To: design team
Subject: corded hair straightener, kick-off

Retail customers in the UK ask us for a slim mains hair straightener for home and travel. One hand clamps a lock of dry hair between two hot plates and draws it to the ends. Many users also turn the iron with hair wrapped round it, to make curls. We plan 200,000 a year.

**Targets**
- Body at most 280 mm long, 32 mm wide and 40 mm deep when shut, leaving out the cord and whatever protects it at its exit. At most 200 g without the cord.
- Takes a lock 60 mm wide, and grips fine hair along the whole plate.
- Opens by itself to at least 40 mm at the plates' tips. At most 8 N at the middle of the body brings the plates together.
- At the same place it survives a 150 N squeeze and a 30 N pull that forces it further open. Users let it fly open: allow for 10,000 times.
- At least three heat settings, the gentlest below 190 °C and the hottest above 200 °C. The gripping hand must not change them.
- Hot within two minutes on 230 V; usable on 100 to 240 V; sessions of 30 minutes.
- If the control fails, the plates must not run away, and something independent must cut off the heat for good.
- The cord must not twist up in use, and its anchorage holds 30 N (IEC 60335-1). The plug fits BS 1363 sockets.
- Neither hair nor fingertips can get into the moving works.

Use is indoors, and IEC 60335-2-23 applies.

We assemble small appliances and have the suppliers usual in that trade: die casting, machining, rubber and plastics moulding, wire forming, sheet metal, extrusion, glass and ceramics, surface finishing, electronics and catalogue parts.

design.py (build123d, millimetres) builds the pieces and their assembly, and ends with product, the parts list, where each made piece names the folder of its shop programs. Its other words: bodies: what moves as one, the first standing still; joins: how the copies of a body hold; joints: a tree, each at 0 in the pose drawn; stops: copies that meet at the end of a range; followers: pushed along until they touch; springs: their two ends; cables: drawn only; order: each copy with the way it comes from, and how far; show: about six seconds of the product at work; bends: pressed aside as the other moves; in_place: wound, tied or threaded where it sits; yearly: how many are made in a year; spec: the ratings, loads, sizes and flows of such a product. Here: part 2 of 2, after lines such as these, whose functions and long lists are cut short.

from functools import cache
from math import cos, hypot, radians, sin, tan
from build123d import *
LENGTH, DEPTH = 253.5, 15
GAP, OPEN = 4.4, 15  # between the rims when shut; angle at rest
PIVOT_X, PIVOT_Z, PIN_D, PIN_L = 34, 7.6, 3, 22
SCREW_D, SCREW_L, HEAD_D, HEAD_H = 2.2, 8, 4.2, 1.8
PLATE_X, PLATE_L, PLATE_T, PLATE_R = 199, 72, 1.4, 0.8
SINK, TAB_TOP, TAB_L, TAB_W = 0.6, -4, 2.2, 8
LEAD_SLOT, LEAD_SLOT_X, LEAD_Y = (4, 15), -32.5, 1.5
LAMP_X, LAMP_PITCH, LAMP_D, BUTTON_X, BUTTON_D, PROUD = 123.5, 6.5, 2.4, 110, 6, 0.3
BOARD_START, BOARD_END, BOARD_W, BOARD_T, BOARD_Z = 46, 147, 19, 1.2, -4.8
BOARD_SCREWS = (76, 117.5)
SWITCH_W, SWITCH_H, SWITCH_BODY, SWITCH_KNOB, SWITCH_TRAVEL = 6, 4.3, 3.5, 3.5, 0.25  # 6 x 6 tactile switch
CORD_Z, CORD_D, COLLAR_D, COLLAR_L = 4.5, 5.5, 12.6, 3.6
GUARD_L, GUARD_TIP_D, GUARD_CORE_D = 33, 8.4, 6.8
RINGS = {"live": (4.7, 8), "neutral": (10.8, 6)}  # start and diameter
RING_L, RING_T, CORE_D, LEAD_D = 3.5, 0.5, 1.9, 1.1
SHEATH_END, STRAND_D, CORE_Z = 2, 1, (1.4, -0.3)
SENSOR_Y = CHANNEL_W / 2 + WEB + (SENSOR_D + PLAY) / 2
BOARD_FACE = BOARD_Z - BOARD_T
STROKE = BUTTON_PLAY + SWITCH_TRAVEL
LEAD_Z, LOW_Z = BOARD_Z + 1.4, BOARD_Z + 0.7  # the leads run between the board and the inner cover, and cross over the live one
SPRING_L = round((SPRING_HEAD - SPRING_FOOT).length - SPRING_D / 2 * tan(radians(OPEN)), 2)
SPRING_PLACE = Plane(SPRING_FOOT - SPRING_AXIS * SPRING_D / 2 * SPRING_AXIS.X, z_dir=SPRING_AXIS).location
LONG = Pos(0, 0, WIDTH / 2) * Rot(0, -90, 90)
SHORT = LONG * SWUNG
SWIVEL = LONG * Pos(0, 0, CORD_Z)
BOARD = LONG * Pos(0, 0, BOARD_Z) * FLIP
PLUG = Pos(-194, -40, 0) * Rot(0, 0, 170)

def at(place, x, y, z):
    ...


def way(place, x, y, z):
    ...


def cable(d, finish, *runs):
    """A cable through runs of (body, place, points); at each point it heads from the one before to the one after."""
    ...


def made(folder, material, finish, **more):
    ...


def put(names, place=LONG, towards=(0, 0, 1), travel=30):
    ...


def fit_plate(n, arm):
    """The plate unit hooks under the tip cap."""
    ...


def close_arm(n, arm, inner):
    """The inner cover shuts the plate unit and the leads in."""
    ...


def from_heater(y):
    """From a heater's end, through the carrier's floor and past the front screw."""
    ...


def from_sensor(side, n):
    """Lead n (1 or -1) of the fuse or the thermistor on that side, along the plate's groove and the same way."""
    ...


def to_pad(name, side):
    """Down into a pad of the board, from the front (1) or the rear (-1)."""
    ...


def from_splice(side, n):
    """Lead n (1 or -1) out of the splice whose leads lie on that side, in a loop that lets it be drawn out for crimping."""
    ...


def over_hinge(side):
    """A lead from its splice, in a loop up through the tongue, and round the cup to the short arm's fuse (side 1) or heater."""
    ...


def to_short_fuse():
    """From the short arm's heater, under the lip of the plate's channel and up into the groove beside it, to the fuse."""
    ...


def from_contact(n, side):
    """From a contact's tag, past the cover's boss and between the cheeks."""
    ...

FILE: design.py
HANK = [(-9, -68, 11), (-26, -79, 7), (-46, -72, 4), (-60, -45, 3), (-75, -30, 3), (-93, -21, 3), (-113, -13, 3), (-134, -4, 3), (-156, 1, 3), (-179, 5, 3),
        (-197, 19, 3), (-199, 40, 4), (-184, 55, 6), (-163, 53, 8), (-144, 31, 9), (-125, 10, 9), (-114, -10, 9), (-108, -33, 9), (-92, -57, 8), (-93, -75, 6),
        (-107, -87, 4), (-125, -86, 4), (-137, -73, 6), (-137, -53, 8), (-127, -29, 9), (-130, -9, 10), (-141, 13, 13), (-157, 21, 15), (-175, 16, 14), (-186, 2, 11)]
HOUSING = "PBT-GF30 V0"  # the rim beside the plates reaches about 135 C at the top setting; it keeps its shape to 205 C
BLACK = "#17191c plastic"
UNIT = ("Plate", "Carrier", "Heater", "Heater shim", "Heater clamp")
SWITCH = "tactile switch 6 x 6 x 4.3, surface mount, 5 N"

product = {
    "name": "Hair straightener",
    "yearly": 200000,
    "pieces": {
        "Long shell": made("long_shell", HOUSING, BLACK),
        "Short shell": made("short_shell", HOUSING, BLACK),
        "Rear cover": made("rear_cover", HOUSING, BLACK),
        "Long inner cover": made("long_inner_cover", HOUSING, BLACK),
        "Short inner cover": made("short_inner_cover", HOUSING, BLACK),
        "Tip cap": made("tip_cap", HOUSING, BLACK),
        "Carrier": made("carrier", "PPS-GF40", BLACK),
        "Plate": made("plate", "aluminium 6063-T6", "gold"),
        "Heater shim": made("heater_shim", "stainless steel 304", "stainless steel"),
        "Heater clamp": made("heater_clamp", "stainless spring steel 301", "stainless steel", flexible=True),
        "Cushion": made("cushion", "silicone", "grey rubber"),
        "Sensor pad": made("sensor_pad", "silicone", "grey rubber"),  # a heat-stabilised grade for 250 C
        "Screw cap": made("screw_cap", "ABS", "copper"),  # rose gold
        "Button": made("button", "ABS V0", BLACK),
        "Lens strip": made("lens_strip", "PC V0", "clear"),
        "Board": made("board", "FR4", "green"),
        "Spring": made("spring", "stainless steel 304", "stainless steel"),
        "Rotor": made("rotor", HOUSING, BLACK),
        "Live ring": made("live_ring", "brass C260", "brass"),
        "Neutral ring": made("neutral_ring", "brass C260", "brass"),
        "Contact": made("contact", "phosphor bronze", "bronze", flexible=True),
        "Bend guard": made("bend_guard", "TPU", "black rubber"),
        # A PTC is rated by what it draws at work: 22 W with its plate at 230 C, and by estimate 35 W at the top setting of 205 C.
        # It starts with 88 W for some seconds, and is switched down to about 11 W when idle.
        "Heater": {"bought": "PTC heater 60 x 8 x 3.2, 100-240 V, 22 W at 230 C, 600 ohm cold, self-limiting at 270 C, double insulated in polyimide",
                   "material": "ceramic", "finish": "#c8861e plastic", "grams": 6},
        # With the board stuck on at 230 V, the heaters would take the plates to about 246 C, and the fuses open first. On 100 V they stay shut.
        # The long plate's fuse cuts off both heaters, the short plate's its own.
        "Thermal fuse": {"bought": "thermal fuse 230 C, holds 210 C, 250 V 2 A, with both leads at one end, body and crimps double insulated in polyimide for 3 kV, 3 x 12",
                         "material": "ceramic", "finish": "#c8861e plastic", "grams": 0.3},
        "Thermistor": {"bought": "NTC thermistor 500k, glass, 300 C, double insulated in polyimide, 3 x 12", "material": "glass", "finish": "#c8861e plastic", "grams": 0.2},
        "Splice": {"bought": "closed-end crimp connector, insulated, 300 V, 4.5 x 12", "material": "pa6", "finish": "white plastic", "grams": 0.3},
        "Switch body": {"bought": SWITCH, "material": "pa6", "finish": "black plastic", "grams": 0.25},
        "Switch knob": {"bought": SWITCH, "material": "pom", "finish": "grey plastic", "grams": 0.025},
        "Pivot pin": {"bought": f"ISO2338 {PIN_D}x{PIN_L}"},
        "Screw": {"bought": f"TAPPING {SCREW_D}x{SCREW_L}"},
        "Plug": {"bought": "UK mains plug BS 1363 with 3 A fuse, moulded on a cord 2 x 0.5 mm2", "material": "pvc", "finish": "black plastic", "grams": 45},
    },
    "bodies": {
        "frame": ["Long shell-1"],
        "arm": ["Short shell-1", "Short inner cover-1", "Tip cap-2", "Cushion-3", "Cushion-4", "Screw-4", "Screw-6", "Screw cap-2"],
        "long plate": [f"{name}-1" for name in (*UNIT, "Thermal fuse", "Thermistor", "Sensor pad")] + ["Sensor pad-2"],
        "short plate": [f"{name}-2" for name in (*UNIT, "Thermal fuse")] + ["Sensor pad-3"],
        "button": ["Button-1"],
        "knob": ["Switch knob-1"],
        "swivel": ["Rotor-1", "Live ring-1", "Neutral ring-1", "Bend guard-1"],
    },
    "joins": [
        ["Tip cap-1", "Long shell-1", "weld"], ["Tip cap-2", "Short shell-1", "weld"],  # the ridge that melts in the weld is left out
        *[[f"Plate-{n}", f"Carrier-{n}", "snap"] for n in (1, 2)],
        *[[f"Screw cap-{n}", name, "press"] for n, name in enumerate(("Long shell-1", "Short shell-1", "Rear cover-1"), 1)],
        *[[f"Contact-{n}", "Long shell-1", "press"] for n in (1, 2)],
        ["Switch body-1", "Board-1", "solder"],
        *[[name, "Long shell-1", "press"] for name in ("Pivot pin-1", "Splice-1", "Splice-2")],
        ["Rotor-1", "Live ring-1", "overmould"], ["Rotor-1", "Neutral ring-1", "overmould"], ["Bend guard-1", "Rotor-1", "overmould"],
    ],
    "joints": [
        {"name": "close", "type": "hinge", "on": "frame", "moves": "arm", "at": at(LONG, PIVOT_X, 0, PIVOT_Z), "axis": way(LONG, 0, 1, 0), "range": [0, OPEN]},  # 0.4 degrees more as the plates sink
        # Each plate also rocks up to 3 degrees on its cushions
        {"name": "long float", "type": "slide", "on": "frame", "moves": "long plate", "at": at(LONG, PLATE_X, 0, 0), "axis": way(LONG, 0, 0, -1), "range": [0, SINK]},
        {"name": "short float", "type": "slide", "on": "arm", "moves": "short plate", "at": at(SHORT, PLATE_X, 0, 0), "axis": way(SHORT, 0, 0, -1), "range": [0, SINK]},
        {"name": "press", "type": "slide", "on": "frame", "moves": "button", "at": at(LONG, BUTTON_X, 0, -DEPTH), "axis": way(LONG, 0, 0, 1), "range": [0, STROKE]},
        {"name": "click", "type": "slide", "on": "frame", "moves": "knob", "at": at(LONG, BUTTON_X, 0, BOARD_FACE - SWITCH_H), "axis": way(LONG, 0, 0, 1), "range": [0, SWITCH_TRAVEL]},
        {"name": "twist", "type": "hinge", "on": "frame", "moves": "swivel", "at": at(SWIVEL, 0, 0, 0), "axis": way(SWIVEL, 1, 0, 0)},
    ],
    "stops": [
        {"joint": "close", "at": 0, "between": ["Short shell-1", "Long shell-1"]},
        {"joint": "close", "at": OPEN, "between": ["Plate-2", "Plate-1"]},
        {"joint": "long float", "at": 0, "between": ["Carrier-1", "Tip cap-1"]},
        {"joint": "long float", "at": SINK, "between": ["Carrier-1", "Long shell-1"]},
        {"joint": "short float", "at": 0, "between": ["Carrier-2", "Tip cap-2"]},
        {"joint": "short float", "at": SINK, "between": ["Carrier-2", "Short shell-1"]},
        {"joint": "press", "at": 0, "between": ["Button-1", "Long shell-1"]},
        {"joint": "press", "at": STROKE, "between": ["Button-1", "Switch knob-1"]},
        {"joint": "click", "at": SWITCH_TRAVEL, "between": ["Switch knob-1", "Switch body-1"]},
    ],
    "followers": [{"joint": "click", "between": ["Switch knob-1", "Button-1"], "toward": -1}],
    "springs": [{"copy": "Spring-1", "from": ["frame", at(LONG * SPRING_PLACE, 0, 0, 0)], "to": ["arm", at(LONG * SPRING_PLACE, 0, 0, SPRING_L)]}],
    "bends": [*[[f"Cushion-{n}", f"Carrier-{(n + 1) // 2}"] for n in (1, 2, 3, 4)], ["Sensor pad-1", "Thermal fuse-1"], ["Sensor pad-2", "Thermistor-1"], ["Sensor pad-3", "Thermal fuse-2"],
              ["Contact-1", "Live ring-1"], ["Contact-2", "Neutral ring-1"]],

    # The iron is class II and has no earth: the leads inside are three-layer PTFE wire, which is reinforced insulation for 3 kV.
    "cables": [
        cable(CORD_D, "black rubber", ("swivel", SWIVEL, (SHEATH_END, 0, 0), (-GUARD_L, 0, 0)), ("frame", SWIVEL, (-GUARD_L - 12, 0, 0)), ("frame", Pos(), *HANK),
              ("frame", PLUG, (0, -25, 8))),
        *[cable(CORE_D, colour, ("swivel", SWIVEL, (SHEATH_END, 0, z), (x, 0, z), (x + RING_L / 2 - 0.3, 0, z), (x + RING_L / 2, 0, side * (d / 2 - RING_T))))
          for (x, d), side, z, colour in zip(RINGS.values(), (1, -1), CORE_Z, ("brown rubber", "blue rubber"))],
        cable(LEAD_D, "brown PTFE", ("frame", LONG, *from_contact(0, 1), (BOARD_START, 9.4, LEAD_Z), (BOARD_END - 6, 9.4, LEAD_Z), *from_sensor(1, 1)[::-1])),
        cable(LEAD_D, "brown PTFE", ("frame", LONG, *from_sensor(1, -1), (BOARD_END - 6, 5.8, LOW_Z), (BOARD_START + 12, 5.8, LOW_Z), *to_pad("live", 1))),
        cable(LEAD_D, "blue PTFE", ("frame", LONG, *from_contact(1, -1), *to_pad("neutral", -1))),
        *[cable(LEAD_D, "white PTFE", ("frame", LONG, *from_heater(side * LEAD_Y), (BOARD_SCREWS[0] + 6, 4.4 * side, LEAD_Z), *to_pad(name, 1)))
          for name, side in (("long heater", 1), ("long return", -1))],
        cable(LEAD_D, "white PTFE", ("frame", LONG, *from_splice(1, 1), (BOARD_START, 4.4, LEAD_Z), (BOARD_START + 12, 4.4, LEAD_Z), *to_pad("short heater", -1))),
        cable(LEAD_D, "white PTFE", ("frame", LONG, *from_splice(-1, 1), *to_pad("short return", -1))),
        over_hinge(1), over_hinge(-1), to_short_fuse(),
        *[cable(LEAD_D, "grey PTFE", ("frame", LONG, *from_sensor(-1, n), (BOARD_END - 6, -SENSOR_Y - 0.6 * n, LEAD_Z), *to_pad(name, 1))) for name, n in (("sense", -1), ("sense return", 1))],
    ],
    "order": [
        {"put": ["Long shell-1"]},
        *fit_plate(1, LONG), put("Contact-1, Contact-2"), put("Lens strip-1, Button-1"),
        {"group": "control", "steps": [{"put": ["Board-1"]}, put("Switch body-1, Switch knob-1", BOARD)]},
        # All eight leads are soldered to the board before it is turned into place, and two to the contacts' tags.
        # The two for the short heater are left hanging out behind the inner cover.
        put("@control"), put("Screw-1, Screw-2"), *close_arm(1, LONG, "Long inner cover-1"),
        {"group": "short arm", "steps": [{"put": ["Short shell-1"]}, *fit_plate(2, SHORT), *close_arm(2, SHORT, "Short inner cover-1")]},
        put("Splice-1, Splice-2"),  # they join the two finished and tested arms, and are pushed into their sockets
        put("Spring-1", LONG * SPRING_PLACE), put("@short arm", LONG * SPRING_PLACE), put("Pivot pin-1", LONG, (0, -1, 0)),
        # The rings are welded to the cord's cores; the rotor and then the guard are moulded on.
        {"group": "cord end", "steps": [{"put": ["Live ring-1", "Neutral ring-1"]}, put("Rotor-1", SWIVEL, (-1, 0, 0)), {"put": ["Bend guard-1"], "in_place": "poured"}]},
        put("@cord end"), put("Rear cover-1"), put("Screw-7"), put("Screw cap-3"),
        put("Plug-1", Pos()),  # it comes moulded on the cord, and goes in with the cord end
    ],
    "show": [
        {"move": {"press": STROKE}, "seconds": 0.4}, {"move": {"press": 0}, "seconds": 0.3}, {"light": True, "seconds": 0.6},
        {"move": {"close": OPEN}, "seconds": 1.2}, {"move": {"long float": SINK, "short float": SINK}, "seconds": 0.4},
        {"move": {"twist": 360}, "seconds": 1.5}, {"move": {"long float": 0, "short float": 0}, "seconds": 0.4}, {"move": {"close": 0}, "seconds": 1.2},
    ],
    # The rating is both heaters at work on the top setting, and the board.
    "spec": {"volts": 230, "watts": 71, "hot": {"Heater-1": 237, "Heater-2": 237},  # for 205 C on the plates
             "loads": [*[{"on": name, "newtons": 30, "way": way(SWIVEL, side, 0, 0)} for name in ("Bend guard-1", "Rotor-1") for side in (-1, 1)],  # a pull and a push on the cord
                       *[{"on": "Short shell-1", "newtons": newtons, "way": way(SHORT, 0, 0, side), "at": at(SHORT, PIVOT_X + 90, 0, -DEPTH)}
                         for newtons, side in ((150, 1), (30, -1))]]},  # a hand's full squeeze, and a pull against the opening stop
}
